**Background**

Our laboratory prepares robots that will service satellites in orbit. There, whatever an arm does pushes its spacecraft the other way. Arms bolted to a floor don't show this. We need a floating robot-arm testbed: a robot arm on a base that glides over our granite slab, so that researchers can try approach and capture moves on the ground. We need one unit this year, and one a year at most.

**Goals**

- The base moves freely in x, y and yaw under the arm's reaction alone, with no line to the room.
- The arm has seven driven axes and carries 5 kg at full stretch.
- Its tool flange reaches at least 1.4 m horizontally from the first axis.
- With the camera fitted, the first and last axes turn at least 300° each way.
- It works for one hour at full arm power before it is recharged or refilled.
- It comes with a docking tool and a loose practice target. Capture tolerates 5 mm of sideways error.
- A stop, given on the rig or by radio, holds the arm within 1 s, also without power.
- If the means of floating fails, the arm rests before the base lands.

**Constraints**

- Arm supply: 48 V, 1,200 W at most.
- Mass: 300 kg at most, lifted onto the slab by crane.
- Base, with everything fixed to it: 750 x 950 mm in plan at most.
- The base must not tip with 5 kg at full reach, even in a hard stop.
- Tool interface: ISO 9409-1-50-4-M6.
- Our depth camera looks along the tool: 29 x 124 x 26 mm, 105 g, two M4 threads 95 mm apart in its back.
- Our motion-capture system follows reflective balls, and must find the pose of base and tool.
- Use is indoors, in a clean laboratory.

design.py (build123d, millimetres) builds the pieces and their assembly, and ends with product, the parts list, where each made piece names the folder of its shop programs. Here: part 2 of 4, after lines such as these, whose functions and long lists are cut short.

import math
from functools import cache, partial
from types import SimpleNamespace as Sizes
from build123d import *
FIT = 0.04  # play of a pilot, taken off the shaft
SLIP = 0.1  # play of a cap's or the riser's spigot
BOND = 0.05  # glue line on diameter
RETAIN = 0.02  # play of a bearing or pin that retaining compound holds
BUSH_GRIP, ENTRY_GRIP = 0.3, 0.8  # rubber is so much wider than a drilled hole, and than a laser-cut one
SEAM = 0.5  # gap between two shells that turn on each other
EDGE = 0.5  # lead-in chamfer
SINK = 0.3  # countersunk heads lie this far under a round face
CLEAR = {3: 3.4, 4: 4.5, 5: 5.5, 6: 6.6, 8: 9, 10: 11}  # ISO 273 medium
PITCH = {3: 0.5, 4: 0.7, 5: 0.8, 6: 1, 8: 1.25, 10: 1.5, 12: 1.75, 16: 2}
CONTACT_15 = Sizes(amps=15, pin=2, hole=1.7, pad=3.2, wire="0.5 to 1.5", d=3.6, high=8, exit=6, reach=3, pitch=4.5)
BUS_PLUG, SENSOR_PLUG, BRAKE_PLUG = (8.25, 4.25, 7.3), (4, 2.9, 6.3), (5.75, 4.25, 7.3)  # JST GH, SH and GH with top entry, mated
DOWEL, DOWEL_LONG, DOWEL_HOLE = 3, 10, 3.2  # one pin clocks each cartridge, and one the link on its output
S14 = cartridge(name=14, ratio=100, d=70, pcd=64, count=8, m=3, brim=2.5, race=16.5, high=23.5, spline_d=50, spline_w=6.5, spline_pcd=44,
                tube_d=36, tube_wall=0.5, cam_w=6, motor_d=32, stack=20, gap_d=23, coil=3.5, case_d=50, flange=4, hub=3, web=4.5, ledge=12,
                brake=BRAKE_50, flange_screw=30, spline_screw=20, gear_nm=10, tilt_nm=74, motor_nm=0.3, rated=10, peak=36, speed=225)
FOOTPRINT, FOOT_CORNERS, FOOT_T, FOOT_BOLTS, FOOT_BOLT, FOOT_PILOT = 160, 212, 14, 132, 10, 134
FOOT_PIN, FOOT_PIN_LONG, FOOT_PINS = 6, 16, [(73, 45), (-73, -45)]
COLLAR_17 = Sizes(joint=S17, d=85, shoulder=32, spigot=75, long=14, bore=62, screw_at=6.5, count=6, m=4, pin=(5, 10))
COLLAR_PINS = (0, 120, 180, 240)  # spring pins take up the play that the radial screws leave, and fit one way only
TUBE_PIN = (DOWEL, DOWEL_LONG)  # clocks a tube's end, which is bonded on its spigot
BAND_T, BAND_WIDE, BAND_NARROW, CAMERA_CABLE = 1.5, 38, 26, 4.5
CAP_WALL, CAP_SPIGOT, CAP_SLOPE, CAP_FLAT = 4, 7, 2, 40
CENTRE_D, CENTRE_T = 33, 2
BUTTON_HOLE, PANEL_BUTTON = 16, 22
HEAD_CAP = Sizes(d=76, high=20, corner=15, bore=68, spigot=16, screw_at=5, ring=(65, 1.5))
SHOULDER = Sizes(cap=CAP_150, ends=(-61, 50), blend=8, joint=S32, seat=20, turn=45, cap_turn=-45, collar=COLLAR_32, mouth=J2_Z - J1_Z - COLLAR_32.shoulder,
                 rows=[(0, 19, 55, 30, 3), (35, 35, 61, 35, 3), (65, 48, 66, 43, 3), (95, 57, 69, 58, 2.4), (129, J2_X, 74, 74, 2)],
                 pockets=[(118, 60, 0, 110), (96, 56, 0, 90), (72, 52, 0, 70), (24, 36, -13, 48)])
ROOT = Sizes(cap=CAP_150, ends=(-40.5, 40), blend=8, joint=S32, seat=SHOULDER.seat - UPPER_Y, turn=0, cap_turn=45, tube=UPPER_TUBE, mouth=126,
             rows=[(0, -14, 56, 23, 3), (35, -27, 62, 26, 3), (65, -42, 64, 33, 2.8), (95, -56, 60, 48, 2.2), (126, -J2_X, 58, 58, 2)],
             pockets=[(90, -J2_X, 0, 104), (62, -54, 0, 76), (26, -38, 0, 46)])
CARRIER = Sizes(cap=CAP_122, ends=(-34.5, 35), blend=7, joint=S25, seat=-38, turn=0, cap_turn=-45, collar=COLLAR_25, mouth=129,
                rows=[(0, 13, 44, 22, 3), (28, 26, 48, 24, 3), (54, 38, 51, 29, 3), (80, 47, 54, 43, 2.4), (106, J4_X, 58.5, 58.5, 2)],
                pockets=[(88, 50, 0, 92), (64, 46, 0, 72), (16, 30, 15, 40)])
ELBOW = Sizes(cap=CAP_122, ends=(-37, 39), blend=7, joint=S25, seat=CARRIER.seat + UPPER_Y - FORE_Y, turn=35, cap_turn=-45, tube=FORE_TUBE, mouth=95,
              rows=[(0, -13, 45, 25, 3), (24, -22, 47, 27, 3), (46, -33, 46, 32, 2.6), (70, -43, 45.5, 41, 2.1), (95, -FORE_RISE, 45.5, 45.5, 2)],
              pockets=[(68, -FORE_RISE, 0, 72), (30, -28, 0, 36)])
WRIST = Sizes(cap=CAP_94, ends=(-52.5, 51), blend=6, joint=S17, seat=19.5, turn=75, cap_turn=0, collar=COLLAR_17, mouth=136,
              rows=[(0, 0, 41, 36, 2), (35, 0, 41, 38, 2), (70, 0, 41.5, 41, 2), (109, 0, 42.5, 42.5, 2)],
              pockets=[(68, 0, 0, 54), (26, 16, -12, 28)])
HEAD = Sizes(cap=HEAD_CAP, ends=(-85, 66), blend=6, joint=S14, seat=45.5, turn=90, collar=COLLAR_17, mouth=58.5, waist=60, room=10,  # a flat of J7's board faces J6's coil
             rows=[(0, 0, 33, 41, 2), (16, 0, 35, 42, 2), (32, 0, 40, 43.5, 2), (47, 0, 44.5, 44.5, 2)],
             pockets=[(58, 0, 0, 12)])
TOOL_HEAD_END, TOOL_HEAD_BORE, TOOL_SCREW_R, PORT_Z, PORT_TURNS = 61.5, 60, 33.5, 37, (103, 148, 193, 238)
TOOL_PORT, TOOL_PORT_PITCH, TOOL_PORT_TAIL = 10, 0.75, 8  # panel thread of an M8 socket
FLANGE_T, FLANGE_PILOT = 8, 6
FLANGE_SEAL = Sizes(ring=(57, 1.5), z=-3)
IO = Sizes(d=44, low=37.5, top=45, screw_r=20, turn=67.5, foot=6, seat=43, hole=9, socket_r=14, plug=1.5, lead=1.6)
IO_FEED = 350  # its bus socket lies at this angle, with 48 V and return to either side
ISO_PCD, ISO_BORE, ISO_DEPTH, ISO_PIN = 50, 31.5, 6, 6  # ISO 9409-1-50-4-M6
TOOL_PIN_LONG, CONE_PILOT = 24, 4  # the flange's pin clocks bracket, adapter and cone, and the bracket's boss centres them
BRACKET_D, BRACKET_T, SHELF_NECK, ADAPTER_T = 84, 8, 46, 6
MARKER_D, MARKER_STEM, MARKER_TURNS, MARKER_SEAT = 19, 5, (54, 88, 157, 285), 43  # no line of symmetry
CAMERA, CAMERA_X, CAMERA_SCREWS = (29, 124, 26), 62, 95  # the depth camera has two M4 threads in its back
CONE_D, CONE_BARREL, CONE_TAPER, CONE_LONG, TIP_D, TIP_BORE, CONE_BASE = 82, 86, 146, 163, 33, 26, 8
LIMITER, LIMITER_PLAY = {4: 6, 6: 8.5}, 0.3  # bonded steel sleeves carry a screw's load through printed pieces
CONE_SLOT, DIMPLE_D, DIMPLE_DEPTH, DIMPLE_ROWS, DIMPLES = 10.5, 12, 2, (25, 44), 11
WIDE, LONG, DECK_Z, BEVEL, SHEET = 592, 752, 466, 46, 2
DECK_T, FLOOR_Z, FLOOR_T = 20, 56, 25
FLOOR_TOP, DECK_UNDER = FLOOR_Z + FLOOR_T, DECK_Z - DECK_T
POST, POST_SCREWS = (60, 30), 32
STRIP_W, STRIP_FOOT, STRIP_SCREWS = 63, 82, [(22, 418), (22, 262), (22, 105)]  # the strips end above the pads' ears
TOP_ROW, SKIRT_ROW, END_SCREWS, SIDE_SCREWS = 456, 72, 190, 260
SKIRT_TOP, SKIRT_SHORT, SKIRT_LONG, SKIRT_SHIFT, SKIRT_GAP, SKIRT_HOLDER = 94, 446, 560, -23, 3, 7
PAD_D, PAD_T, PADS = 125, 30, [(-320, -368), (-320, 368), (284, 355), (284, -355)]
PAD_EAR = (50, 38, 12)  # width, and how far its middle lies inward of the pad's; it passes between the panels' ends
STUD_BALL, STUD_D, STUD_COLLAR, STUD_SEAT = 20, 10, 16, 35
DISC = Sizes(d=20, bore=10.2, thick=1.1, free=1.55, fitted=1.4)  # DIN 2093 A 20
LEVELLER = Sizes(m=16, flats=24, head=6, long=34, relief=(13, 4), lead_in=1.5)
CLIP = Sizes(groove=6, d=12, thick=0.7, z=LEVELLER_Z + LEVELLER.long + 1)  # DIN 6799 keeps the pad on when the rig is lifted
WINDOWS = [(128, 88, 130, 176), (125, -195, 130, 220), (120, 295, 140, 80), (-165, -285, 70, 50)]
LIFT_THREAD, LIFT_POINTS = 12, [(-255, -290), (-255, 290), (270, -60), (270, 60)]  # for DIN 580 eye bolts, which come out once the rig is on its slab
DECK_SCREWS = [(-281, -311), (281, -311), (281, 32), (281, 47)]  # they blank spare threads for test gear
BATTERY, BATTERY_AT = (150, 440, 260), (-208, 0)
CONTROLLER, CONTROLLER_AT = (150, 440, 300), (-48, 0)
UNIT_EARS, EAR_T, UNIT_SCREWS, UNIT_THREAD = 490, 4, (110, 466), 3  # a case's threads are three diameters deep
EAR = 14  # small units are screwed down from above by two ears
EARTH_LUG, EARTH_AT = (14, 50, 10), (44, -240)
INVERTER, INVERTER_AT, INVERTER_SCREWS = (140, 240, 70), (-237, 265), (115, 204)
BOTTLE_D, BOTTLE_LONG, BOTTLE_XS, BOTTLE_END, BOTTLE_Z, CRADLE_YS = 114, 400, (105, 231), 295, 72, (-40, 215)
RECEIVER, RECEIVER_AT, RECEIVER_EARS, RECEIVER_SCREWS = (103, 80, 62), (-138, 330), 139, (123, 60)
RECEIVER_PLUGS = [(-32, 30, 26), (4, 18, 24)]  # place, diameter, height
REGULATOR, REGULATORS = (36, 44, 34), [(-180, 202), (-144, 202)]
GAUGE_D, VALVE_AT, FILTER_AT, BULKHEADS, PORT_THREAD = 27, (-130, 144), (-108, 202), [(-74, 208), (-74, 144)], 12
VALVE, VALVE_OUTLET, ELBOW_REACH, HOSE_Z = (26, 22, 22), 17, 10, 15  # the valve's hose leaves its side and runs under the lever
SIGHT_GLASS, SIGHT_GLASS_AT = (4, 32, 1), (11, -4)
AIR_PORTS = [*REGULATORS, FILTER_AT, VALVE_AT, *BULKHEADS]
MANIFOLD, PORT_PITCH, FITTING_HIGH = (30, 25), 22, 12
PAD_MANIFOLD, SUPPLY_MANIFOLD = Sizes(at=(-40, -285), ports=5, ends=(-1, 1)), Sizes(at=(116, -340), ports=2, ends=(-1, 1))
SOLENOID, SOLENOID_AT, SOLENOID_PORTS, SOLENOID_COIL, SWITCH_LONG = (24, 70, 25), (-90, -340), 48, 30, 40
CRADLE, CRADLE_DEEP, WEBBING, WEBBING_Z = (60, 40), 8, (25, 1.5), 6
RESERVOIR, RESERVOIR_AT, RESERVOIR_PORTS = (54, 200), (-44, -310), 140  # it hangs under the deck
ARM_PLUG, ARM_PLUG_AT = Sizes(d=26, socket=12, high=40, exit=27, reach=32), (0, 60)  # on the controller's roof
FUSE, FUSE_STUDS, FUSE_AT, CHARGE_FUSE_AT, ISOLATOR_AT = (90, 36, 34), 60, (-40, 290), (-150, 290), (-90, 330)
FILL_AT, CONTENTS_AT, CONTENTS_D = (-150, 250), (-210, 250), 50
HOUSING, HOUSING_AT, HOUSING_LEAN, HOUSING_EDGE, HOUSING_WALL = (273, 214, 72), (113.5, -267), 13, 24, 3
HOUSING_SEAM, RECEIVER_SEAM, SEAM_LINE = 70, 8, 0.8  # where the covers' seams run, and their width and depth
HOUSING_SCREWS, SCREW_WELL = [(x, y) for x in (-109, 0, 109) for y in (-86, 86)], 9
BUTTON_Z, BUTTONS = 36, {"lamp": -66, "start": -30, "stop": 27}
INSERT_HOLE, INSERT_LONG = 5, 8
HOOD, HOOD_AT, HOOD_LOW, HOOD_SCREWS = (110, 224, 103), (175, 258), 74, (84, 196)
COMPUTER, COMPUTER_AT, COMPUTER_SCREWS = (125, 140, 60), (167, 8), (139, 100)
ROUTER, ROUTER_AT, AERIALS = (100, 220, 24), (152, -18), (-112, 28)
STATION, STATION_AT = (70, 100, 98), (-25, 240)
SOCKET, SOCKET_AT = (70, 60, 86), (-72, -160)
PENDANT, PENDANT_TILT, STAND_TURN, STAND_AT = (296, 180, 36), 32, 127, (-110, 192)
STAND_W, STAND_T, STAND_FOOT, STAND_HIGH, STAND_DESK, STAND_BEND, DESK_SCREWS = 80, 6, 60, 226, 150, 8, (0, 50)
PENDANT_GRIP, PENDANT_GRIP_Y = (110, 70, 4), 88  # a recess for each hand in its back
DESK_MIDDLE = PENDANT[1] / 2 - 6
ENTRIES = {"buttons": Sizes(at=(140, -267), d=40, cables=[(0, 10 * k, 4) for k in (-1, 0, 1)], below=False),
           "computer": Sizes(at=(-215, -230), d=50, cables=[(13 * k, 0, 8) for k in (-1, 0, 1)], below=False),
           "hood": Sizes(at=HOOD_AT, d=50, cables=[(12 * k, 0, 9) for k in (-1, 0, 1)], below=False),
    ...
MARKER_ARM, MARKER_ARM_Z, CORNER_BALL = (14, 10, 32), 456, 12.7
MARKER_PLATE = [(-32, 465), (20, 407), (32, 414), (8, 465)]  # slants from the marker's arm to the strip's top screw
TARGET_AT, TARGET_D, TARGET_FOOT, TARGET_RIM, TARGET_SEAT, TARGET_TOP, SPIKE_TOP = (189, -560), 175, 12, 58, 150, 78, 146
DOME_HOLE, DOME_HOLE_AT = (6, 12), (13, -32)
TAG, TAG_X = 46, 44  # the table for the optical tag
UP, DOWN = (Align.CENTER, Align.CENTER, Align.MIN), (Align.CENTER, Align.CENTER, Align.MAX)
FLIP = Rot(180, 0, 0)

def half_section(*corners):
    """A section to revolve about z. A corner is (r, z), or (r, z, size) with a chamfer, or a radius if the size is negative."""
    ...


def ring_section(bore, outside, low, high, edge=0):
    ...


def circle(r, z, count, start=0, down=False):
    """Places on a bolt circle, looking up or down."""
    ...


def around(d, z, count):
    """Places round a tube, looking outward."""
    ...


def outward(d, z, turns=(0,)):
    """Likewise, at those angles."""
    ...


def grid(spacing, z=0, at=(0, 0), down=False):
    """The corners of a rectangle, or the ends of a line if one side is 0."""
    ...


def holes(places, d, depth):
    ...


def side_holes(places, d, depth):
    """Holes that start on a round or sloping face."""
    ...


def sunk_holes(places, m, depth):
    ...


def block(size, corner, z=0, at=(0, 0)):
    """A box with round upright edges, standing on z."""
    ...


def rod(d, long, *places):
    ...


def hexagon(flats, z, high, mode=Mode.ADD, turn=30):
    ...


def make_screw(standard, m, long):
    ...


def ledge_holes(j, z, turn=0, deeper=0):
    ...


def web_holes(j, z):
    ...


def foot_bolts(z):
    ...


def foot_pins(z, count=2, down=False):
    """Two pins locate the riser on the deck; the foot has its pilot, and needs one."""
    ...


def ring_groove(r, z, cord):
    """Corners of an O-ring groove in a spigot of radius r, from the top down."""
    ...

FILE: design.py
def cap_screws(c):
    drop = CAP_SLOPE * (c.screw_r - CAP_FLAT / 2) / (c.d / 2 - CAP_FLAT / 2)
    return circle(c.screw_r, c.high - drop, 2)


def make_cap(c):
    spigot, floor = (c.bore - SLIP) / 2, c.high - CAP_WALL
    with BuildPart() as cap:
        revolve(half_section(
            (0, c.high - 1), ((CENTRE_D + 0.4) / 2, c.high - 1), ((CENTRE_D + 0.4) / 2, c.high), (CAP_FLAT / 2, c.high), (c.d / 2, c.high - CAP_SLOPE, -c.corner + 1),
            (c.d / 2, 0, EDGE), (spigot, 0), *ring_groove(spigot, -CAP_SPIGOT / 2, c.ring[1]), (spigot, -CAP_SPIGOT, EDGE),
            (spigot - 3, -CAP_SPIGOT), (spigot - 3, floor), (0, floor)), Axis.Z)
        sunk_holes(cap_screws(c), 3, 6)
    return cap.part


def make_cap_centre():
    with BuildPart() as centre:
        Cylinder(CENTRE_D / 2, CENTRE_T, align=UP)
    return centre.part


def make_head_cap():
    c, spigot = HEAD_CAP, (HEAD_CAP.bore - SLIP) / 2
    with BuildPart() as cap:
        revolve(half_section(
            (BUTTON_HOLE / 2 + 0.1, c.high), (c.d / 2, c.high, -c.corner), (c.d / 2, 0, EDGE), (spigot, 0), *ring_groove(spigot, -c.spigot + 4, c.ring[1]),
            (spigot, -c.spigot, EDGE), (spigot - 9, -c.spigot), (spigot - 9, c.high - 4, -4), (BUTTON_HOLE / 2 + 0.1, c.high - 4)), Axis.Z)
        side_holes(around(2 * spigot, -c.screw_at, 2), 3, 6)
    return cap.part


# ================================================================ knuckles
def neck_section(x, y, half_y, half_z, full):
    """2 is an ellipse; a greater fullness squares it."""
    with BuildSketch(Plane.YZ.offset(x)) as section:
        if half_y == half_z:
            with Locations((y, 0)):
                Circle(half_y)
        else:
            ways = [(math.cos(a), math.sin(a)) for a in (math.radians(15 * k) for k in range(24))]
            sizes = [(abs(c) ** full + abs(s) ** full) ** (-1 / full) for c, s in ways]
            with BuildLine():
                Spline(*[(y + half_y * c * f, half_z * s * f) for (c, s), f in zip(ways, sizes)], periodic=True)
            make_face()
    return section.sketch


def skin(k):
    """The barrel, and the neck blended into it."""
    r, (low, high) = k.cap.d / 2, k.ends
    with Locations((0, 0, low)):
        Cylinder(r, high - low, align=UP, rotation=(0, 0, 180))
    loft([neck_section(*row) for row in k.rows])
    on_barrel = lambda edge: all(abs(math.hypot((edge @ t).X, (edge @ t).Y) - r) < 0.01 for t in (0, 0.3, 0.5, 1))
    fillet(edges().filter_by(GeomType.BSPLINE).filter_by(on_barrel), k.blend)


def mouth(k):
    """The neck's end face, looking outward."""
    return Pos(k.mouth, k.rows[-1][1], 0) * Rot(0, 90, 0)


def socket_d(k):
    return 2 * k.rows[-1][2] - (0 if k is HEAD else 2 * BAND_T)


def socket_screws(k):
    return [mouth(k) * place for place in around(socket_d(k), -k.collar.screw_at, k.collar.count)]


def neck_pins(k):
    places = outward(k.tube.bore, k.tube.seats[0] / 2) if hasattr(k, "tube") else outward(socket_d(k), -k.collar.screw_at, COLLAR_PINS)
    return [mouth(k) * place for place in places]


def socket(k):
    """The neck ends in a socket for a collar, under a band."""
    rod(socket_d(k), k.mouth - k.rows[-1][0], mouth(k) * FLIP)
    holes([mouth(k)], k.collar.spigot, k.collar.long + 1)
    with Locations(mouth(k)):
        Cone(k.collar.spigot / 2 - 1, k.collar.spigot / 2 + 1, 2, align=DOWN, mode=Mode.SUBTRACT)
    sunk_holes(socket_screws(k), k.collar.m, (socket_d(k) - k.collar.spigot) / 2 + 1)
    side_holes(neck_pins(k), k.collar.pin[0], (socket_d(k) - k.collar.spigot) / 2 + 1)


def spigot(k):
    """The neck ends in a spigot for a tube."""
    t, d, long = k.tube, k.tube.bore - BOND, k.tube.seats[0]
    rod(d, long - 1, mouth(k))
    with Locations(mouth(k) * Pos(0, 0, long - 1)):
        Cone(d / 2, d / 2 - 1, 1, align=UP)
    side_holes([mouth(k) * place for place in around(d, long / 2, t.count)], t.m, (d - k.pockets[0][0]) / 2 + 0.5)
    side_holes(neck_pins(k), TUBE_PIN[0], (d - k.pockets[0][0]) / 2 + 0.5)


def neck_pockets(k):
    for d, y, z, floor in k.pockets:
        holes([Pos(floor, y, z) * Rot(0, -90, 0)], d, 2 * k.mouth)


def stepped_bore(*steps):
    """Cuts the barrel's inside: corners (diameter, z) from the low end to the high one; both mouths get a lead-in."""
    (first, low), (last, high) = steps[0], steps[-1]
    corners = [(first / 2 + 1, low), (first / 2, low + 1), *[(d / 2, z) for d, z in steps[1:-1]], (last / 2, high - EDGE), (last / 2 + EDGE, high)]
    revolve(half_section((0, low), *corners, (0, high)), Axis.Z, mode=Mode.SUBTRACT)


def ledge_bore(k):
    """The motor's leads pass between it and the cartridge."""
    return k.joint.case_d + (8 if k is HEAD else 6)


def motor_room(k, *seam):
    """A ledge for the cartridge's flange, with the room for its boards behind it."""
    j, top = k.joint, k.seat - k.joint.flange
    stepped_bore((k.cap.bore, k.ends[0]), (k.cap.bore, top - j.ledge), (ledge_bore(k), top - j.ledge), (ledge_bore(k), top), (j.d, top), *seam or [(j.d, k.ends[1])])
    ledge_holes(j, top, k.turn)


def ledge_pillars(k):
    return circle(k.cap.screw_r, k.seat + k.joint.ledge_back, 2, k.cap_turn, down=True)


def web_pillars(k):
    return circle(k.cap.screw_r, k.seat + k.joint.face + k.joint.web, 2, k.cap_turn)


def output_room(k):
    """A web for the output's screws, with a skirt round the gear."""
    j, web = k.joint, k.seat + k.joint.face
    stepped_bore((j.d + 2, k.ends[0]), (j.d + 2, web), (j.shaft.boss + 2, web), (j.shaft.boss, web + 1), (j.shaft.boss, web + j.web),
                 (k.cap.bore, web + j.web), (k.cap.bore, k.ends[1]))
    web_holes(j, web)
    holes(web_pillars(k), 3, j.web)


def make_shoulder_housing():
    with BuildPart() as housing:
        skin(SHOULDER)
        socket(SHOULDER)
        motor_room(SHOULDER)
        neck_pockets(SHOULDER)
    return housing.part


def make_upper_arm_root():
    with BuildPart() as root:
        skin(ROOT)
        spigot(ROOT)
        output_room(ROOT)
        neck_pockets(ROOT)
    return root.part


def make_elbow_carrier():
    with BuildPart() as carrier:
        skin(CARRIER)
        socket(CARRIER)
        output_room(CARRIER)
        neck_pockets(CARRIER)
    return carrier.part


def make_elbow_housing():
    with BuildPart() as housing:
        skin(ELBOW)
        spigot(ELBOW)
        motor_room(ELBOW)
        holes(ledge_pillars(ELBOW), 3, ELBOW.joint.ledge)
        neck_pockets(ELBOW)
    return housing.part


def make_wrist_housing():
    k, step = WRIST, WRIST.seat + WRIST.joint.rim - 1
    with BuildPart() as housing:
        skin(k)
        socket(k)
        motor_room(k, (k.joint.d, step), (COLLAR_17.d + 1, step), (COLLAR_17.d + 1, k.ends[1]))
        holes(ledge_pillars(k), 3, k.joint.ledge)
        neck_pockets(k)
    return housing.part


def head_cap_screws():
    return around(HEAD_CAP.d, HEAD.ends[0] + HEAD_CAP.screw_at, 2)


def make_head_housing():
    k, j, top = HEAD, HEAD.joint, HEAD.seat - HEAD.joint.flange
    with BuildPart() as housing:
        skin(k)
        socket(k)
        stepped_bore((k.cap.bore, k.ends[0]), (k.cap.bore, k.room), (k.waist, k.room), (k.waist, top - j.ledge - 2), (ledge_bore(k), top - j.ledge - 2),
                     (ledge_bore(k), top - EDGE), (ledge_bore(k) + 2 * EDGE, top), (j.d, top), (j.d, k.ends[1]))
        ledge_holes(j, top, k.turn, 2)
        sunk_holes(head_cap_screws(), 3, 5)
        neck_pockets(k)
    return housing.part


# ================================================================ the tool
def iso_screws(z):
    return circle(ISO_PCD / 2, z, 4, 45)


def iso_pin(z):
    return circle(ISO_PCD / 2, z, 1)


def tool_pin(z, down=False):
    return circle(TOOL_SCREW_R, z, 1, 0, down)


def module_screws(z):
    return circle(IO.screw_r, z, 2, IO.turn)


def port_places():
    return outward(HEAD_CAP.d, PORT_Z, PORT_TURNS)


def make_tool_head():
    j, r = S14, HEAD_CAP.d / 2
    with BuildPart() as head:
        revolve(half_section(
            (r - 4, j.rim + SEAM), (r, j.rim + SEAM, 1), (r, TOOL_HEAD_END, EDGE), (TOOL_HEAD_BORE / 2, TOOL_HEAD_END, 1), (TOOL_HEAD_BORE / 2, j.face + j.web),
            (j.shaft.boss / 2, j.face + j.web, EDGE), (j.shaft.boss / 2, j.face, 1), (r - 4, j.face)), Axis.Z)
        web_holes(j, j.face)
        holes(module_screws(j.face + j.web), 3, j.web)
        holes(circle(TOOL_SCREW_R, TOOL_HEAD_END, 6, 30), 3, 11)
        holes(tool_pin(TOOL_HEAD_END), DOWEL + RETAIN, DOWEL_LONG / 2 + 1)
        side_holes(port_places(), TOOL_PORT, r - TOOL_HEAD_BORE / 2 + 1)  # three I/O ports and the Ethernet port
    return head.part


def make_tool_flange():
    """ISO 9409-1-50-4-M6."""
    r, pilot = HEAD_CAP.d / 2, (TOOL_HEAD_BORE - FIT) / 2
    with BuildPart() as flange:
        revolve(half_section((0, -FLANGE_PILOT), (pilot, -FLANGE_PILOT, EDGE), *ring_groove(pilot, FLANGE_SEAL.z, FLANGE_SEAL.ring[1])[::-1], (pilot, 0),
                             (r, 0, EDGE), (r, FLANGE_T, EDGE), (ISO_BORE / 2, FLANGE_T, EDGE), (ISO_BORE / 2, FLANGE_T - ISO_DEPTH), (0, FLANGE_T - ISO_DEPTH)), Axis.Z)
        holes(iso_screws(FLANGE_T), 6, FLANGE_T + 3)
        holes(iso_pin(FLANGE_T), ISO_PIN, ISO_DEPTH)
        holes(tool_pin(0, down=True), DOWEL + 0.1, DOWEL_LONG / 2 + 1)
        sunk_holes(circle(TOOL_SCREW_R, FLANGE_T, 6, 30), 3, FLANGE_T)
    return flange.part


def module_sockets():
    """The floors of its wells: for 48 V and return, and for the bus and the four ports."""
    well = lambda turn, high: circle(IO.socket_r, IO.top + IO.plug - high, 1, turn)[0] * Rot(0, 0, 90)
    return [well(IO_FEED + side * 45, CONTACT_15.high) for side in (1, -1)], [well(turn, BUS_PLUG[2]) for turn in (IO_FEED, *PORT_TURNS)]


def make_tool_module():
    """Potted; it stands on the tool head's web. The harness comes up through it, and all its sockets look at the flange, which carries no lead."""
    (power, signal), web = module_sockets(), S14.face + S14.web
    with BuildPart() as module:
        revolve(ring_section(IO.hole, IO.d, IO.low, IO.top, EDGE), Axis.Z)
        rod(IO.foot, IO.seat - web, *module_screws(web))
        holes(module_screws(IO.top), IO.foot + 0.5, IO.top - IO.seat)
        holes(module_screws(IO.seat), CLEAR[3], IO.seat - web)
        holes([place * FLIP for place in power], CONTACT_15.d, CONTACT_15.high)
        with Locations(*signal):
            Box(*BUS_PLUG, align=UP, mode=Mode.SUBTRACT)
    return module.part


def make_pin(d, long):
    with BuildPart() as pin:
        revolve(ring_section(0, d, 0, long, d / 10), Axis.Z)
    return pin.part


def marker_seats():
    return outward(2 * MARKER_SEAT, -3, MARKER_TURNS)


def make_camera_bracket():
    """A plate on the flange, with a shelf for the camera and four seats for tracking balls."""
    boss = BRACKET_T + ADAPTER_T + CONE_PILOT
    with BuildPart() as bracket:
        revolve(half_section((0, -4), (ISO_BORE / 2 - 0.15, -4, 1), (ISO_BORE / 2 - 0.15, 0), (HEAD_CAP.d / 2 + 0.5, 0), (HEAD_CAP.d / 2 + 0.5, -3),
                             (BRACKET_D / 2, -3), (BRACKET_D / 2, BRACKET_T, 1), (0, BRACKET_T)), Axis.Z)
        revolve(half_section((0, BRACKET_T), (TIP_BORE / 2 - 0.15, BRACKET_T), (TIP_BORE / 2 - 0.15, boss, 1), (0, boss)), Axis.Z)
        Box(CAMERA_X, SHELF_NECK, BRACKET_T, align=(Align.MIN, Align.CENTER, Align.MIN))
        block((20, CAMERA_SCREWS + 16, BRACKET_T), 5, 0, (CAMERA_X, 0))
        rod(12, 4, *[seat * FLIP for seat in marker_seats()])
        holes(iso_screws(BRACKET_T), LIMITER[6] + LIMITER_PLAY, BRACKET_T)
        holes(iso_pin(BRACKET_T), ISO_PIN + 0.3, BRACKET_T)
        holes(grid((0, CAMERA_SCREWS), BRACKET_T, (CAMERA_X, 0)), LIMITER[4] + LIMITER_PLAY, BRACKET_T)
    return bracket.part


def make_adapter():
    with BuildPart() as adapter:
        Cylinder(HEAD_CAP.d / 2, ADAPTER_T, align=UP)
        holes(iso_screws(ADAPTER_T), CLEAR[6], ADAPTER_T)
        holes([Pos(0, 0, ADAPTER_T)], TIP_BORE, ADAPTER_T)
        holes(iso_pin(ADAPTER_T), ISO_PIN + 0.3, ADAPTER_T)
    return adapter.part


def make_docking_cone():
    """Slips over the target's spike. Four of the eight slots are the ways to its screws."""
    with BuildPart() as cone:
        revolve(half_section((TIP_BORE / 2, 0), (CONE_D / 2, 0, 1), (CONE_D / 2, CONE_BARREL, -50), (TIP_D / 2, CONE_TAPER, -20), (TIP_D / 2, CONE_LONG),
                             (TIP_BORE / 2, CONE_LONG, 1.5)), Axis.Z)
        holes(circle(ISO_PCD / 2, CONE_LONG, 8), CONE_SLOT, CONE_LONG - CONE_BASE)
        holes(iso_screws(CONE_BASE), LIMITER[6] + LIMITER_PLAY, CONE_BASE)
        holes([iso_pin(0)[0] * FLIP], ISO_PIN + 0.3, CONE_PILOT + 1)
        for row, z in enumerate(DIMPLE_ROWS):
            side_holes([Rot(0, 0, row * 180 / DIMPLES) * place for place in around(CONE_D, z, DIMPLES)], DIMPLE_D, DIMPLE_DEPTH)
    return cone.part


def make_camera():
    """Its back is at z = 0 and its window at the top."""
    with BuildPart() as camera:
        block(CAMERA, CAMERA[0] / 2 - 2)
        fillet(camera.edges().group_by(Axis.Z)[0], 4)
        holes(grid((0, CAMERA_SCREWS), down=True), 4, 6.5)
        with BuildSketch(Plane.XY.offset(CAMERA[2])):
            SlotOverall(CAMERA[1] - 5, CAMERA[0] - 5, rotation=90)
        extrude(amount=-1, mode=Mode.SUBTRACT)
    return camera.part


def make_camera_window():
    with BuildPart() as window:
        with BuildSketch(Plane.XY.offset(CAMERA[2])):
            SlotOverall(CAMERA[1] - 5, CAMERA[0] - 5, rotation=90)
        extrude(amount=-1)
        holes([Pos(0, y, CAMERA[2]) for y in (-47, -12, 18, 47)], 10, 0.4)  # lenses and projector
    return window.part


def make_port():
    with BuildPart() as port:
        hexagon(12, 0, 3)
        rod(TOOL_PORT, TOOL_PORT_TAIL, FLIP)
        holes([Pos(0, 0, 3)], 8, 7)
        rod(5.4, 6.5, Pos(0, 0, -4))  # insert
    return port.part


def make_button(thread, panel, head, rise):
    """A panel button with its collar, its thread for a nut behind the panel and its contact block."""
    collar = thread + 5
    with BuildPart() as button:
        top = [(collar / 2, 2.5, 1), (head / 2, 2.5), (head / 2, rise, 0.4)] if head < collar else [
            (collar / 2, 11, 1), (thread / 2 - 2, 11), (thread / 2 - 2, rise - 16), (head / 2, rise - 13), (head / 2, rise, -5)]
        revolve(half_section((0, -1.7 * thread), (thread / 2 - 1, -1.7 * thread), (thread / 2 - 1, -panel - 8), (thread / 2, -panel - 8), (thread / 2, 0), (collar / 2, 0), *top, (0, rise)), Axis.Z)
    return button.part


def make_button_nut(thread):
    with BuildPart() as nut:
        hexagon(thread + 5, 0, 4)
        holes([Pos(0, 0, 4)], thread, 4)
    return nut.part


# ================================================================ the platform's frame and skin
def wall(side):
    """The inner face of a panel, with x along it, y up and z outward."""
    turn = {"front": 0, "right": 90, "rear": 180, "left": 270}[side]
    return Rot(0, 0, turn) * Pos(0, -((LONG if turn % 180 == 0 else WIDE) / 2 - SHEET), 0) * Rot(90, 0, 0)


def bevel(sx, sy):
    """The inner face of a corner strip, likewise."""
    turn = math.degrees(math.atan2(sy, sx)) + 90
    return Pos(sx * (WIDE - BEVEL) / 2, sy * (LONG - BEVEL) / 2, 0) * Rot(0, 0, turn) * Pos(0, SHEET, 0) * Rot(90, 0, 0)


SIDES = ("front", "right", "rear", "left")
CORNERS = [(1, -1), (1, 1), (-1, 1), (-1, -1)]


def top_screws(side):
    pitch = END_SCREWS if side in ("front", "rear") else SIDE_SCREWS
    return [Pos(k * pitch, TOP_ROW) for k in (-1, 0, 1)]


def skirt_layout(side):
    """Length and middle of a side's skirt, which stops short of the pads."""
    return {"front": (SKIRT_SHORT, SKIRT_SHIFT), "right": (SKIRT_LONG, 0), "rear": (SKIRT_SHORT, -SKIRT_SHIFT), "left": (SKIRT_LONG, 0)}[side]


def skirt_screws(long, middle=0):
    return [Pos(middle + k * (long / 2 - 12), SKIRT_ROW) for k in (-1, 0, 1)]


def post_places():
    """Four corner posts, and one behind the middle of the front and the rear."""
    return [face * Pos(0, FLOOR_TOP, -POST[1] / 2) * Rot(-90, 0, 0) for face in [bevel(*c) for c in CORNERS] + [wall("front"), wall("rear")]]


def post_screws(z, down=False):
    return [post * place for post in post_places() for place in grid((POST_SCREWS, 0), z - FLOOR_TOP, down=down)]


def plate(z, thick):
    with BuildSketch(Plane.XY.offset(z)) as plan:
        Rectangle(WIDE - 2 * SHEET, LONG - 2 * SHEET)
        chamfer(plan.vertices(), BEVEL - SHEET * (2 - math.sqrt(2)))
    extrude(plan.sketch, thick)


def ear_holes(size, z):
    return grid((0, size[1] + EAR), z)


def ears(size, corner):
    block((size[0], size[1] + 2 * EAR, EAR_T), corner)
    holes(ear_holes(size, EAR_T), CLEAR[6], EAR_T)


def manifold_size(m):
    return (m.ports * PORT_PITCH + 2, *MANIFOLD)


def solenoid_place():
    return Pos(*SOLENOID_AT) * Rot(0, 0, 90)


def small_unit_screws(z):
    units = [*[(Pos(x, y), CRADLE) for x in BOTTLE_XS for y in CRADLE_YS], *[(Pos(*m.at), manifold_size(m)) for m in (PAD_MANIFOLD, SUPPLY_MANIFOLD)],
             (Pos(*FUSE_AT), FUSE), (Pos(*CHARGE_FUSE_AT), FUSE), (solenoid_place(), SOLENOID)]
    return [place * hole for place, size in units for hole in ear_holes(size, z)]


def ear_screws(z):
    """Battery and controller are screwed down from above, and slide out to the left."""
    return grid(UNIT_SCREWS, z, BATTERY_AT) + grid(UNIT_SCREWS, z, CONTROLLER_AT)


def make_floor_plate():
    with BuildPart() as floor:
        plate(FLOOR_Z, FLOOR_T)
        with BuildSketch(Plane.XY.offset(FLOOR_Z)):  # an ear reaches out over each pad
            for x, y in PADS:
                SlotCenterPoint((x - math.copysign(PAD_EAR[1], x), y - math.copysign(PAD_EAR[2], y)), (x, y), PAD_EAR[0])
        extrude(amount=FLOOR_T)
        with BuildSketch(Plane.XY.offset(FLOOR_Z)):  # the windows pass the hoses, and bring the weight midway between the pads
            for x, y, wide, long in WINDOWS:
                with Locations((x, y)):
                    RectangleRounded(wide, long, 20)
        extrude(amount=FLOOR_T, mode=Mode.SUBTRACT)
        holes([Pos(*at, FLOOR_TOP) for at in PADS], LEVELLER.m, FLOOR_T)
        holes([*ear_screws(FLOOR_TOP), *small_unit_screws(FLOOR_TOP), Pos(*EARTH_AT, FLOOR_TOP)], 6, 14)
        sunk_holes(post_screws(FLOOR_Z, down=True), 8, FLOOR_T)
        holes([wall(side) * place for side in SIDES for place in skirt_screws(*skirt_layout(side))], 4, 11)
    return floor.part


def deck_units():
    """Where M4 screws go up through the deck."""
    under = dict(z=DECK_UNDER, down=True)
    return {"hood": grid(HOOD_SCREWS, at=HOOD_AT, **under), "units": grid((46, 0), at=STATION_AT, **under) + grid((46, 0), at=SOCKET_AT, **under)}

def housing_screws(z):
    return [Pos(*at, z) for at in HOUSING_SCREWS]


def stand_place():
    return Pos(*STAND_AT, DECK_Z) * Rot(0, 0, STAND_TURN)


def stand_screws(z):
    return grid((0, STAND_W - 30), z, (STAND_FOOT - 20, 0))


def reservoir_place():
    return Pos(*RESERVOIR_AT, DECK_UNDER) * Rot(0, 0, 90) * FLIP


def make_deck():
    with BuildPart() as deck:
        plate(DECK_UNDER, DECK_T)
        for entry in ENTRIES.values():
            holes([Pos(*entry.at, DECK_Z)], entry.d, DECK_T)
        holes(foot_bolts(DECK_Z), FOOT_BOLT, DECK_T)
        holes([Pos(*at, DECK_Z) for at in LIFT_POINTS], LIFT_THREAD, DECK_T)
        holes([Pos(*HOUSING_AT) * place for place in housing_screws(DECK_Z)], 4, 12)
        holes(grid(COMPUTER_SCREWS, DECK_Z, COMPUTER_AT) + [reservoir_place() * hole for hole in ear_holes(RESERVOIR, 0)], 6, 14)
        holes([Pos(*at, DECK_Z) for at in DECK_SCREWS], 6, 14)
        holes(foot_pins(DECK_Z), FOOT_PIN, FOOT_PIN_LONG / 2 + 3)
        sunk_holes(post_screws(DECK_Z), 8, DECK_T)
        holes(sum(deck_units().values(), []), CLEAR[4], DECK_T)
        holes([stand_place() * place for place in stand_screws(0)], 6, DECK_T)
        holes([wall(side) * place for side in SIDES for place in top_screws(side)], 4, 12)
        holes([bevel(*c) * Pos(0, MARKER_ARM_Z) for c in CORNERS], 4, 11)
    return deck.part


def make_cable_entry(entry):
    """A rubber plug that grips each cable in a hole of its own."""
    r, lip, deep = (entry.d + ENTRY_GRIP) / 2, entry.d / 2 + 3, 1 - DECK_T
    with BuildPart() as plug:
        revolve(half_section((0, -5), (r - 2, -5), (r - 2, deep), (r, deep, EDGE), (r, 0), (lip, 0), (lip, 1.5, EDGE), (0, 1.5)), Axis.Z)
        for x, y, d in entry.cables:
            holes([Pos(x, -y if entry.below else y, 1.5)], d, 6.5)
    return plug.part


def make_post():
    high = DECK_UNDER - FLOOR_TOP
    with BuildPart() as post:
        Box(*POST, high, align=UP)
        holes(grid((POST_SCREWS, 0), high) + grid((POST_SCREWS, 0), down=True), 8, 20)
        holes([Pos(x, -POST[1] / 2, z - FLOOR_TOP) * Rot(90, 0, 0) for x, z in STRIP_SCREWS], 4, 11)
    return post.part


def panel(side):
    wide = (WIDE if side in ("front", "rear") else LONG) - 2 * BEVEL - 2
    with Locations((0, FLOOR_Z, 0)):
        Box(wide, DECK_Z - FLOOR_Z, SHEET, align=(Align.CENTER, Align.MIN, Align.MIN))
    holes([place * Pos(0, 0, SHEET) for place in top_screws(side) + skirt_screws(*skirt_layout(side))], CLEAR[4], SHEET)


def make_front_panel():
    with BuildPart() as sheet:
        panel("front")
        holes(grid(RECEIVER_SCREWS, SHEET, RECEIVER_AT), CLEAR[4], SHEET)
        holes([Pos(*at, SHEET) for at in AIR_PORTS], PORT_THREAD + 0.5, SHEET)
    return sheet.part


def make_right_panel():
    with BuildPart() as sheet:
        panel("right")
        holes(grid(INVERTER_SCREWS, SHEET, INVERTER_AT), CLEAR[6], SHEET)
    return sheet.part


def make_rear_panel():
    with BuildPart() as sheet:
        panel("rear")
        holes([Pos(*ISOLATOR_AT, SHEET)], PANEL_BUTTON + 0.4, SHEET)
        holes([Pos(*FILL_AT, SHEET), Pos(*CONTENTS_AT, SHEET)], PORT_THREAD + 0.5, SHEET)
        with BuildSketch():  # the controller's cooling air leaves here
            with Locations((130, 330)):
                with GridLocations(0, 14, 1, 8):
                    SlotOverall(140, 6)
        extrude(amount=SHEET, mode=Mode.SUBTRACT)
    return sheet.part


def make_left_panel():
    with BuildPart() as sheet:
        panel("left")
    return sheet.part


def make_corner_strip():
    with BuildPart() as strip:
        with Locations((0, STRIP_FOOT, 0)):
            Box(STRIP_W, DECK_Z - STRIP_FOOT, SHEET, align=(Align.CENTER, Align.MIN, Align.MIN))
        holes([Pos(*at, SHEET) for at in [*STRIP_SCREWS, (0, MARKER_ARM_Z)]], CLEAR[4], SHEET)
    return strip.part


def make_marker_plate():
    with BuildPart() as plate:
        with BuildSketch() as outline:
            Polygon(*MARKER_PLATE, align=None)
            fillet(outline.vertices(), 4)
        extrude(amount=SHEET)
        holes([Pos(*at, SHEET) for at in (STRIP_SCREWS[0], (0, MARKER_ARM_Z))], CLEAR[4], SHEET)
    return plate.part


def make_marker_arm():
    wide, high, long = MARKER_ARM
    with BuildPart() as arm:
        block((wide, high, long), 2)
        holes([Pos(0, 0, long)], CLEAR[4], long)
    return arm.part


def make_skirt(long):
    """A strip brush in its holder: x along the panel, y up, z outward."""
    with BuildPart() as skirt:
        with BuildSketch(Plane.YZ):
            Polygon((SKIRT_TOP, 0), (SKIRT_TOP, 3), (80, 3), (78, SKIRT_HOLDER), (64, SKIRT_HOLDER), (64, 6), (SKIRT_GAP, 11), (SKIRT_GAP, 4), (64, 1), (64, 0), align=None)
        extrude(amount=long / 2, both=True)
        holes([place * Pos(0, 0, SKIRT_HOLDER) for place in skirt_screws(long)], CLEAR[4], SKIRT_HOLDER)
    return skirt.part


# ================================================================ air
def make_air_pad():
    with BuildPart() as pad:
        revolve(half_section((0, 6), (PAD_D / 2 - 2, 6), (PAD_D / 2 - 2, 0.5), (PAD_D / 2, 0.5), (PAD_D / 2, PAD_T, 2), (0, PAD_T)), Axis.Z)
        with Locations((0, 0, PAD_T - 2)):
            Sphere(STUD_BALL / 2, mode=Mode.SUBTRACT)
        rod(11, 14, Pos(PAD_D / 2 - 1, 0, PAD_T / 2 + 2) * Rot(0, 90, 0))  # push-in fitting
    return pad.part


def make_ball_stud():
    r, collar, groove, top = (STUD_D - FIT) / 2, STUD_COLLAR / 2, CLIP.groove / 2, CLIP.z + CLIP.thick + 0.05
    with BuildPart() as stud:
        with Locations((0, 0, PAD_T - 2)):
            Sphere(STUD_BALL / 2)
        split(bisect_by=Plane.XY.offset(STUD_SEAT - 0.5), keep=Keep.BOTTOM)
        revolve(half_section((0, PAD_T), (collar, PAD_T), (collar, STUD_SEAT), (r, STUD_SEAT), (r, CLIP.z, EDGE), (groove, CLIP.z), (groove, top), (groove + 1, top),
                             (groove + 1, top + 1.5, EDGE), (0, top + 1.5)), Axis.Z)
    return stud.part


def make_disc_spring():
    """As fitted; it stands on its outer rim."""
    bore, rim, land = DISC.bore / 2, DISC.d / 2, 0.4
    with BuildPart() as spring:
        revolve(half_section((rim - land, 0), (rim, 0), (rim, DISC.thick), (bore + land, DISC.fitted), (bore, DISC.fitted), (bore, DISC.fitted - DISC.thick)), Axis.Z)
    return spring.part


def make_levelling_screw():
    s, (neck, wide) = LEVELLER, LEVELLER.relief
    with BuildPart() as screw:
        hexagon(s.flats, 0, s.head, turn=0)
        revolve(half_section((0, s.head), (neck / 2, s.head), (neck / 2, s.head + wide), (s.m / 2, s.head + wide), (s.m / 2, s.long, s.lead_in), (0, s.long)), Axis.Z)
        holes([Pos(0, 0, s.long)], STUD_D, s.long)
    return screw.part


def make_clip():
    with BuildPart() as clip:
        revolve(ring_section(CLIP.groove, CLIP.d, 0, CLIP.thick), Axis.Z)
        Box(CLIP.d, 0.82 * CLIP.groove, CLIP.thick, align=(Align.MIN, Align.CENTER, Align.MIN), mode=Mode.SUBTRACT)
    return clip.part


def make_nut(m, flats, high):
    with BuildPart() as nut:
        hexagon(flats, 0, high)
        holes([Pos(0, 0, high)], m, high)
    return nut.part


def make_air_cylinder():
    """With its valve and first-stage regulator at the top."""
    r, long = BOTTLE_D / 2, BOTTLE_LONG
    with BuildPart() as cylinder:
        revolve(half_section((0, 0), (r, 0, -50), (r, long - 10, -40), (15, long - 10), (15, long + 10), (19, long + 10), (19, long + 45, 2), (0, long + 45)), Axis.Z)
        revolve(half_section((0, 7), (r - 7, 7, -43), (r - 7, long - 17, -33), (0, long - 17)), Axis.Z, mode=Mode.SUBTRACT)
    return cylinder.part


def make_cylinder_cradle():
    with BuildPart() as cradle:
        block((*CRADLE, BOTTLE_Z - BOTTLE_D / 2 + CRADLE_DEEP), 3)
        ears(CRADLE, 3)
        with Locations((0, 0, BOTTLE_Z)):
            Cylinder(BOTTLE_D / 2, CRADLE[1], rotation=(90, 0, 0), mode=Mode.SUBTRACT)
        with Locations((0, 0, WEBBING_Z + WEBBING[1])):
            Box(CRADLE[0], WEBBING[0] + 1, 2 * WEBBING[1], align=DOWN, mode=Mode.SUBTRACT)  # the strap's slot
    return cradle.part


def make_cylinder_strap():
    """Webbing through the cradle and round the cylinder; its buckle lies on top, and opens right out."""
    (wide, thick), x, z = WEBBING, CRADLE[0] / 2, WEBBING_Z + WEBBING[1] - BOTTLE_Z
    with BuildPart() as strap:
        for grow, mode in ((thick, Mode.ADD), (0, Mode.SUBTRACT)):
            r, corner = BOTTLE_D / 2 + grow, (x + grow / 3, z - grow)
            turn = math.atan2(corner[1], corner[0]) + math.acos(r / math.hypot(*corner))
            touch = (r * math.cos(turn), r * math.sin(turn))
            with BuildSketch(Plane.XZ):
                with BuildLine():
                    Polyline((-touch[0], touch[1]), (-corner[0], corner[1]), corner, touch)
                    ThreePointArc(touch, (0, r), (-touch[0], touch[1]))
                make_face()
            extrude(amount=wide / 2, both=True, mode=mode)
        block((44, wide + 6, 8), 3, BOTTLE_D / 2 + thick / 2)
    return strap.part


def make_reservoir():
    """A small tank on a foot, with both fittings on the side away from it."""
    d, long = RESERVOIR
    with BuildPart() as tank:
        with Locations((0, 0, d / 2 + 2)):
            Cylinder(d / 2, long, rotation=(90, 0, 0))
        fillet(tank.edges().filter_by(GeomType.CIRCLE), 10)
        ears((d / 2, long), 3)
        rod(11, FITTING_HIGH + 2, *grid((0, RESERVOIR_PORTS), d))
    return tank.part


def panel_port():
    rod(PORT_THREAD, 14, FLIP)


def make_regulator():
    with BuildPart() as regulator:
        block(REGULATOR, 3)
        rod(26, 34, Pos(0, REGULATOR[1] / 2, REGULATOR[2] / 2) * Rot(-90, 0, 0))  # knob
        holes([Pos(0, 0, REGULATOR[2])], 10, 8)
        panel_port()
    return regulator.part


def make_gauge():
    with BuildPart() as gauge:
        revolve(half_section((0, -7), (5, -7), (5, 0), (GAUGE_D / 2, 0, 1), (GAUGE_D / 2, 13), (GAUGE_D / 2 - 1.5, 13), (GAUGE_D / 2 - 1.5, 11), (0, 11)), Axis.Z)
    return gauge.part


def make_gauge_dial():
    with BuildPart() as dial:
        rod(GAUGE_D - 3, 1, Pos(0, 0, 11))
        with Locations((0, 0, 12)):
            with PolarLocations(GAUGE_D / 2 - 4, 9, -30, 270):
                Box(3, 0.5, 0.6, mode=Mode.SUBTRACT)
            Box(1, 10, 0.6, align=(Align.CENTER, Align.MIN, Align.MIN), rotation=(0, 0, -25))  # pointer
    return dial.part


def make_contents_gauge():
    with BuildPart() as gauge:
        revolve(half_section((0, 0), (CONTENTS_D / 2, 0), (CONTENTS_D / 2, 20, 1), (CONTENTS_D / 2 - 3, 20), (CONTENTS_D / 2 - 3, 18), (0, 18)), Axis.Z)
        panel_port()
    return gauge.part


def make_air_filter():
    with BuildPart() as unit:
        block(REGULATOR, 3)
        rod(26, 14, Pos(0, -REGULATOR[1] / 2, REGULATOR[2] / 2) * Rot(90, 0, 0))  # bowl
        panel_port()
    return unit.part


def make_sight_glass():
    with BuildPart() as glass:
        block(SIGHT_GLASS, 1.5, REGULATOR[2], SIGHT_GLASS_AT)
    return glass.part


def make_shut_off_valve():
    with BuildPart() as valve:
        block(VALVE, 4)
        rod(11, VALVE_OUTLET, Pos(0, 0, HOSE_Z) * Rot(0, 90, 0))
        rod(8, 28)
        rod(5, 31)
        panel_port()
    return valve.part


def make_valve_lever():
    with BuildPart() as lever:
        with BuildSketch(Plane.XY.offset(28)):
            SlotOverall(52, 8, rotation=-57)
        extrude(amount=4)
        holes([Pos(0, 0, 31)], 5, 3)
    return lever.part


def make_bulkhead_fitting():
    with BuildPart() as fitting:
        hexagon(15, 0, 5)
        rod(11, 14)
        panel_port()
    return fitting.part


def make_bulkhead_elbow():
    with BuildPart() as fitting:
        hexagon(15, 0, 5)
        rod(12, HOSE_Z + 6)
        rod(11, ELBOW_REACH, Pos(0, 0, HOSE_Z) * Rot(0, -90, 0))
        panel_port()
    return fitting.part


def case(size, corner, screws, m):
    """A unit's case, with threads in its underside."""
    block(size, corner)
    holes(grid(screws, down=True), m, UNIT_THREAD * m)


def case_with_ears(size, corner):
    block(size, corner)
    block((size[0], UNIT_EARS, EAR_T), corner)
    holes(grid(UNIT_SCREWS, EAR_T), CLEAR[6], EAR_T)


def end_ports(m):
    return [Pos(side * manifold_size(m)[0] / 2, 0, MANIFOLD[1] / 2) * Rot(0, side * 90, 0) for side in m.ends]


def top_ports(m):
    return [(k - (m.ports - 1) / 2) * PORT_PITCH for k in range(m.ports)]


def make_relief_valve():
    with BuildPart() as valve:
        hexagon(14, 0, 8)
        rod(13, 26)
        rod(10, 7, FLIP)
    return valve.part


def make_manifold(m):
    with BuildPart() as manifold:
        block(manifold_size(m), 2)
        ears(manifold_size(m), 2)
        holes(end_ports(m), 10, 9)
        rod(11, FITTING_HIGH, *[Pos(x, 0, MANIFOLD[1]) for x in top_ports(m)])
    return manifold.part


def make_pressure_switch():
    with BuildPart() as switch:
        hexagon(19, 0, 10)
        rod(18, SWITCH_LONG)
        rod(10, 7, FLIP)
    return switch.part


def make_solenoid_valve():
    with BuildPart() as valve:
        block(SOLENOID, 2)
        ears(SOLENOID, 2)
        block((22, 28, SOLENOID_COIL), 3, SOLENOID[2])
        rod(11, FITTING_HIGH, *grid((0, SOLENOID_PORTS), SOLENOID[2]))
    return valve.part


# ================================================================ power and control
def make_battery():
    with BuildPart() as battery:
        case_with_ears(BATTERY, 8)
        rod(18, 12, *grid((0, 360), BATTERY[2]))
        block((30, 160, 14), 6, BATTERY[2])  # handle
    return battery.part


def make_controller():
    with BuildPart() as controller:
        case_with_ears(CONTROLLER, 4)
        rod(ARM_PLUG.d - 3, ARM_PLUG.socket, Pos(ARM_PLUG_AT[0] - CONTROLLER_AT[0], ARM_PLUG_AT[1] - CONTROLLER_AT[1], CONTROLLER[2]))  # the arm's socket
        with Locations((CONTROLLER[0] / 2, 0, 150)):
            with GridLocations(0, 16, 1, 14):
                Box(4, 6, 160, mode=Mode.SUBTRACT)  # louvres
    return controller.part


def make_arm_plug():
    """Angled; the harness leaves it toward -y."""
    p = ARM_PLUG
    with BuildPart() as plug:
        revolve(half_section((0, p.socket), (p.d / 2 - 1.5, p.socket), (p.d / 2 - 1.5, 1), (p.d / 2, 1), (p.d / 2, p.high, -3), (0, p.high)), Axis.Z)
        rod(18, p.reach, Pos(0, 0, p.exit) * Rot(90, 0, 0))
    return plug.part


def make_inverter():
    with BuildPart() as inverter:
        case(INVERTER, 4, INVERTER_SCREWS, 6)
        with Locations((0, 0, INVERTER[2])):
            with GridLocations(12, 0, 10, 1):
                Box(6, INVERTER[1], 16, mode=Mode.SUBTRACT)  # fins
    return inverter.part


def make_fuse_holder():
    with BuildPart() as holder:
        block(FUSE, 5)
        ears(FUSE, 5)
        rod(12, 8, *grid((FUSE_STUDS, 0), FUSE[2]))
    return holder.part


def make_earth_lug():
    with BuildPart() as lug:  # its seat on the floor plate is masked from the paint
        block(EARTH_LUG, 1)
        holes([Pos(0, 0, EARTH_LUG[2])], CLEAR[6], EARTH_LUG[2])
    return lug.part


def make_receiver():
    with BuildPart() as receiver:
        block(RECEIVER, 6)
        fillet(receiver.edges().group_by(Axis.Z)[-1], 3)
        with BuildSketch(Plane.XY.offset(RECEIVER_SEAM)):
            RectangleRounded(*RECEIVER[:2], 6)
            offset(amount=-SEAM_LINE, mode=Mode.SUBTRACT)
        extrude(amount=SEAM_LINE, mode=Mode.SUBTRACT)
        block((RECEIVER_EARS, RECEIVER[1], 4), 8)
        holes(grid(RECEIVER_SCREWS, 4), CLEAR[4], 4)
    return receiver.part


def make_rating_plate():
    with BuildPart() as plate:
        block((70, 52, 0.6), 2, RECEIVER[2])
    return plate.part


def on_receiver(x):
    return Pos(x, RECEIVER[1] / 2, 34) * Rot(-90, 0, 0)


def make_receiver_plugs():
    with BuildPart() as plugs:
        for x, d, high in RECEIVER_PLUGS:
            rod(0.8 * d, high, on_receiver(x))
            rod(d, high / 2, on_receiver(x) * Pos(0, 0, high / 3))
    return plugs.part


def make_aerial():
    with BuildPart() as aerial:
        revolve(half_section((0, 0), (4.5, 0), (4.5, 14), (3.5, 18), (3.2, 106, -2.5), (0, 106)), Axis.Z)
    return aerial.part


def housing_body(inset, mode):
    wide, long, high = HOUSING
    lean, side = math.tan(math.radians(HOUSING_LEAN)), inset / math.cos(math.radians(HOUSING_LEAN))
    with BuildPart() as body:
        for z in (0, high - inset):
            with BuildSketch(Plane.XY.offset(z)):
                RectangleRounded(wide - 2 * (z * lean + side), long - 2 * (z * lean + side), HOUSING_EDGE + 2 - inset)
        loft()
        fillet(body.edges().group_by(Axis.Z)[-1], HOUSING_EDGE - inset)
    add(body.part, mode=mode)


def button_place(which):
    return Pos(HOUSING[0] / 2 - BUTTON_Z * math.tan(math.radians(HOUSING_LEAN)), BUTTONS[which], BUTTON_Z) * Rot(0, 90 - HOUSING_LEAN, 0)


def make_button_housing():
    with BuildPart() as housing:
        housing_body(0, Mode.ADD)
        with Locations((0, HOUSING_SEAM)):  # the end cover is printed in one with the rest
            Box(HOUSING[0], SEAM_LINE, HOUSING[2] + 1, align=UP, mode=Mode.SUBTRACT)
        housing_body(SEAM_LINE, Mode.ADD)
        housing_body(HOUSING_WALL, Mode.SUBTRACT)
        rod(SCREW_WELL + 2 * HOUSING_WALL, HOUSING[2] + 1, *housing_screws(0))
        housing_body(0, Mode.INTERSECT)
        holes(housing_screws(HOUSING[2] + 1), SCREW_WELL, HOUSING[2] + 1 - BRACKET_T)
        holes(housing_screws(BRACKET_T), LIMITER[4] + LIMITER_PLAY, BRACKET_T)
        side_holes([button_place("lamp")], BUTTON_HOLE + 0.4, 5)
        holes([button_place("lamp") * Pos(0, 0, -HOUSING_WALL)], BUTTON_HOLE + 10, 4)  # a flat seat for its nut
        side_holes([button_place("start"), button_place("stop")], PANEL_BUTTON + 0.4, 5)
    return housing.part


def make_hood():
    """Covers the plugs that come up through the deck."""
    wide, long, high = HOOD
    with BuildPart() as hood:
        for inset, mode in ((0, Mode.ADD), (HOUSING_WALL, Mode.SUBTRACT)):
            with BuildSketch(Plane.YZ) as side:
                Polygon((-long / 2 + inset, 0), (long / 2 - inset, 0), (long / 2 - inset, HOOD_LOW - inset), (-long / 2 + inset, high - inset), align=None)
                fillet(side.vertices().filter_by(lambda v: v.Y > 1), 6 - inset)
            extrude(amount=wide / 2 - inset, both=True, mode=mode)
        for place in grid(HOOD_SCREWS):
            block((21, 23, 24), 2, 0, (place.position.X, place.position.Y))
        holes(grid(HOOD_SCREWS, down=True), INSERT_HOLE, 14)
        with Locations((wide / 2, 55, 0)):
            Box(12, 44, 48, align=UP, mode=Mode.SUBTRACT)  # the cables leave here
    return hood.part


def make_computer():
    with BuildPart() as computer:
        block(COMPUTER, 8)
        block((COMPUTER[0] + 2 * EAR, COMPUTER_SCREWS[1] + EAR, EAR_T), 4)
        holes(grid(COMPUTER_SCREWS, EAR_T), CLEAR[6], EAR_T)
        with Locations((COMPUTER[0] / 2, -30, 14), (COMPUTER[0] / 2, -8, 14), (COMPUTER[0] / 2, 14, 14)):
            Box(6, 15, 13, mode=Mode.SUBTRACT)  # network sockets
        with Locations((COMPUTER[0] / 2, 0, 42)):
            with GridLocations(0, 8, 1, 13):
                Box(4, 3, 22, mode=Mode.SUBTRACT)  # vents
    return computer.part


def make_router():
    with BuildPart() as router:
        block(ROUTER, 10)
        chamfer(router.edges().group_by(Axis.Z)[-1], 4)
        for y in AERIALS:
            with BuildSketch(Plane.YZ.offset(ROUTER[0] / 2 - 14)):
                with Locations((y, ROUTER[2] + 26)):
                    SlotOverall(68, 22, rotation=90)
            extrude(amount=7)
    return router.part


def make_stop_station():
    with BuildPart() as station:
        case(STATION, 8, (46, 0), 4)
        fillet(station.edges().group_by(Axis.Z)[-1], 5)
    return station.part


def make_station_button():
    with BuildPart() as button:
        revolve(half_section((0, 0), (12, 0), (12, 9), (15, 11), (15, 22, -5), (0, 22)), Axis.Z)
    return button.part


def make_charging_socket():
    with BuildPart() as socket_body:
        case((*SOCKET[:2], 46), 8, (46, 0), 4)
        rod(46, 100, Pos(-64, 0, SOCKET[2] - 28) * Rot(0, 86, 0))
    return socket_body.part


def make_socket_lid():
    with BuildPart() as lid:
        rod(50, 30, Pos(-64, 0, SOCKET[2] - 28) * Rot(0, 86, 0) * Pos(0, 0, 100))
        chamfer(lid.edges().filter_by(GeomType.CIRCLE).sort_by(Axis.X)[-1], 5)
    return lid.part


def desk():
    """The stand's sloping face, at the middle of the pendant."""
    return Pos(0, 0, STAND_HIGH) * Rot(0, PENDANT_TILT, 0) * Pos(DESK_MIDDLE, 0, 0)


def make_pendant_stand():
    c, s, t = math.cos(math.radians(PENDANT_TILT)), math.sin(math.radians(PENDANT_TILT)), STAND_T
    tip, crook = (STAND_DESK * c, STAND_HIGH - STAND_DESK * s), STAND_HIGH - t / math.tan(math.radians(45 - PENDANT_TILT / 2))
    with BuildPart() as stand:
        extrude(half_section((STAND_FOOT, 0), (0, 0, -STAND_BEND - t), (0, STAND_HIGH, -STAND_BEND - t), tip, (tip[0] - t * s, tip[1] - t * c),
                             (t, crook, -STAND_BEND), (t, t, -STAND_BEND), (STAND_FOOT, t)), STAND_W / 2, both=True)
        holes(stand_screws(t), CLEAR[6], t)
        holes([desk() * place for place in grid(DESK_SCREWS)], CLEAR[4], t)
    return stand.part


def make_pendant():
    with BuildPart() as pendant:
        case((PENDANT[1] - 6, PENDANT[0] - 6, PENDANT[2]), 22, DESK_SCREWS, 4)
        chamfer(pendant.edges().group_by(Axis.Z)[0].filter_by(lambda e: e.length > 20), 10)
        with BuildSketch(Plane.XY.offset(PENDANT[2])):
            Rectangle(PENDANT[1] - 40, PENDANT[0] - 80)  # screen
        extrude(amount=-1, mode=Mode.SUBTRACT)
        with BuildSketch():
            with GridLocations(0, 2 * PENDANT_GRIP_Y, 1, 2):
                RectangleRounded(*PENDANT_GRIP[:2], 8)
        extrude(amount=PENDANT_GRIP[2], mode=Mode.SUBTRACT)
    return pendant.part


def make_pendant_bumper():
    with BuildPart() as bumper:
        with BuildSketch(Plane.XY.offset(PENDANT[2] - 12)):
            RectangleRounded(PENDANT[1], PENDANT[0], 25)
            RectangleRounded(PENDANT[1] - 6, PENDANT[0] - 6, 22, mode=Mode.SUBTRACT)
        extrude(amount=13)
    return bumper.part


# ================================================================ the target
def make_target_foot():
    with BuildPart() as foot:
        Cylinder(TARGET_SEAT / 2, TARGET_FOOT, align=UP)
    return foot.part


def make_target_rim():
    r, seat = TARGET_D / 2, TARGET_SEAT / 2 + 0.2
    with BuildPart() as rim:
        revolve(half_section((seat, TARGET_FOOT - 2), (seat + 2, TARGET_FOOT - 2), (r, TARGET_FOOT + 10, -20), (r, TARGET_RIM - 12, -20), (seat + 2, TARGET_RIM), (seat, TARGET_RIM),
                             (seat, TARGET_RIM - 3), (seat - 6, TARGET_RIM - 3), (seat - 6, TARGET_FOOT), (seat, TARGET_FOOT)), Axis.Z)
    return rim.part


def make_target_top():
    """A low dome with the spike, and a table for the optical tag."""
    r, base = TARGET_SEAT / 2, TARGET_RIM - 3
    with BuildPart() as top:
        revolve(half_section((0, base), (r, base), (r, TARGET_RIM + 1), (0.55 * r, TARGET_TOP - 3, -60), (13, TARGET_TOP), (6, SPIKE_TOP, -3), (0, SPIKE_TOP)), Axis.Z)
        block((TAG, TAG, 3), 2, TARGET_TOP + 6, (TAG_X, 0))
        with Locations(*grid((TAG - 3, 0), base, (TAG_X, 0))):
            Box(3, TAG - 6, TARGET_TOP + 6 - base, align=UP)
        holes([Pos(*DOME_HOLE_AT, TARGET_TOP)], *DOME_HOLE)
    return top.part


# ================================================================ putting it together
SHAPES, PIECES, PLACES, BODIES = {}, {}, {}, {"platform": []}
JOINS, JOINTS, COUPLES, DRIVES, CABLES, ORDER, TOLERANCES, GRIPS = [], [], [], [], [], [], {}, {}
ALLOY, ANODISED, BRIGHT = "aluminium 6061-T6", "#1b1b1d anodised", "aluminium"
SCREW_NAMES = {"ISO4762": "Cap screw", "ISO7380": "Button screw", "ISO10642": "Countersunk screw"}


def made(name, material, finish, make, *sizes, **more):
    if name not in PIECES:
        SHAPES[name], PIECES[name] = make(*sizes), {"folder": name.lower().replace(" ", "_"), "material": material, "finish": finish, **more}
    return name


def bought(name, sold_as, material, finish, make, *sizes, **more):
    if name not in PIECES:
        SHAPES[name], PIECES[name] = make(*sizes), {"bought": sold_as, **({"material": material} if material else {}), "finish": finish, **more}
    return name


def fit(name, body, *places):
    """Sets copies of a piece on a body, and gives their names."""
    before = len(PLACES.setdefault(name, []))
    PLACES[name] += places
    names = [f"{name}-{before + k + 1}" for k in range(len(places))]
    BODIES.setdefault(body, []).extend(names)
    return names


def copies(name):
    return [SHAPES[name].moved(place) for place in PLACES[name]]


def spot(place, x=0, y=0, z=0):
    return [round(v, 4) for v in (place * Pos(x, y, z)).position]


def way(place, z=1):
    return [round(v, 6) for v in Plane(place).z_dir * z]


def put(steps, names, place, z=1, travel=60, **more):
    """The copies come along the z axis of that place."""
    steps.append({"put": names, "from": way(place, z), "travel": travel, **more})
    return names


def group(name, steps):
    ORDER.append({"group": name, "steps": steps})
    return ["@" + name]


def join(a, b, how):
    JOINS.extend([x, b[0], how] for x in a)


def screws(steps, standard, m, long, body, frame, places, finish="blackened steel", lock=True, well=0):
    """The arm's screws and standoffs go in with thread lock, which also seals the holes that lead inside."""
    name = bought(f"{SCREW_NAMES[standard]} M{m}x{long}" + ", thread lock" * lock, f"{standard} M{m}x{long}", None, finish, make_screw, standard, m, long)
    places = [frame * place * Pos(0, 0, -SINK * (standard == "ISO10642")) for place in places]
    ways = {}
    for copy, place in zip(fit(name, body, *places), places):
        ways.setdefault(tuple(round(v, 3) + 0 for v in way(place)), (place, []))[1].append(copy)
    for place, names in ways.values():
        put(steps, names, place, travel=long + well + 2)


def threads(places, m, depth, male=False, pitch=None):
    return [{"male": male, "d": m, "pitch": pitch or PITCH[m], "from": spot(place), "to": spot(place, z=-depth)} for place in places]


def dowel(steps, d, long, body, place, seat, how):
    """A pin, set against the z axis of its place."""
    name = bought(f"Dowel pin {d}x{long}", f"ISO2338 {d}x{long}", None, "steel", make_pin, d, long)
    join(put(steps, fit(name, body, place), place, travel=long + 2), seat, how)
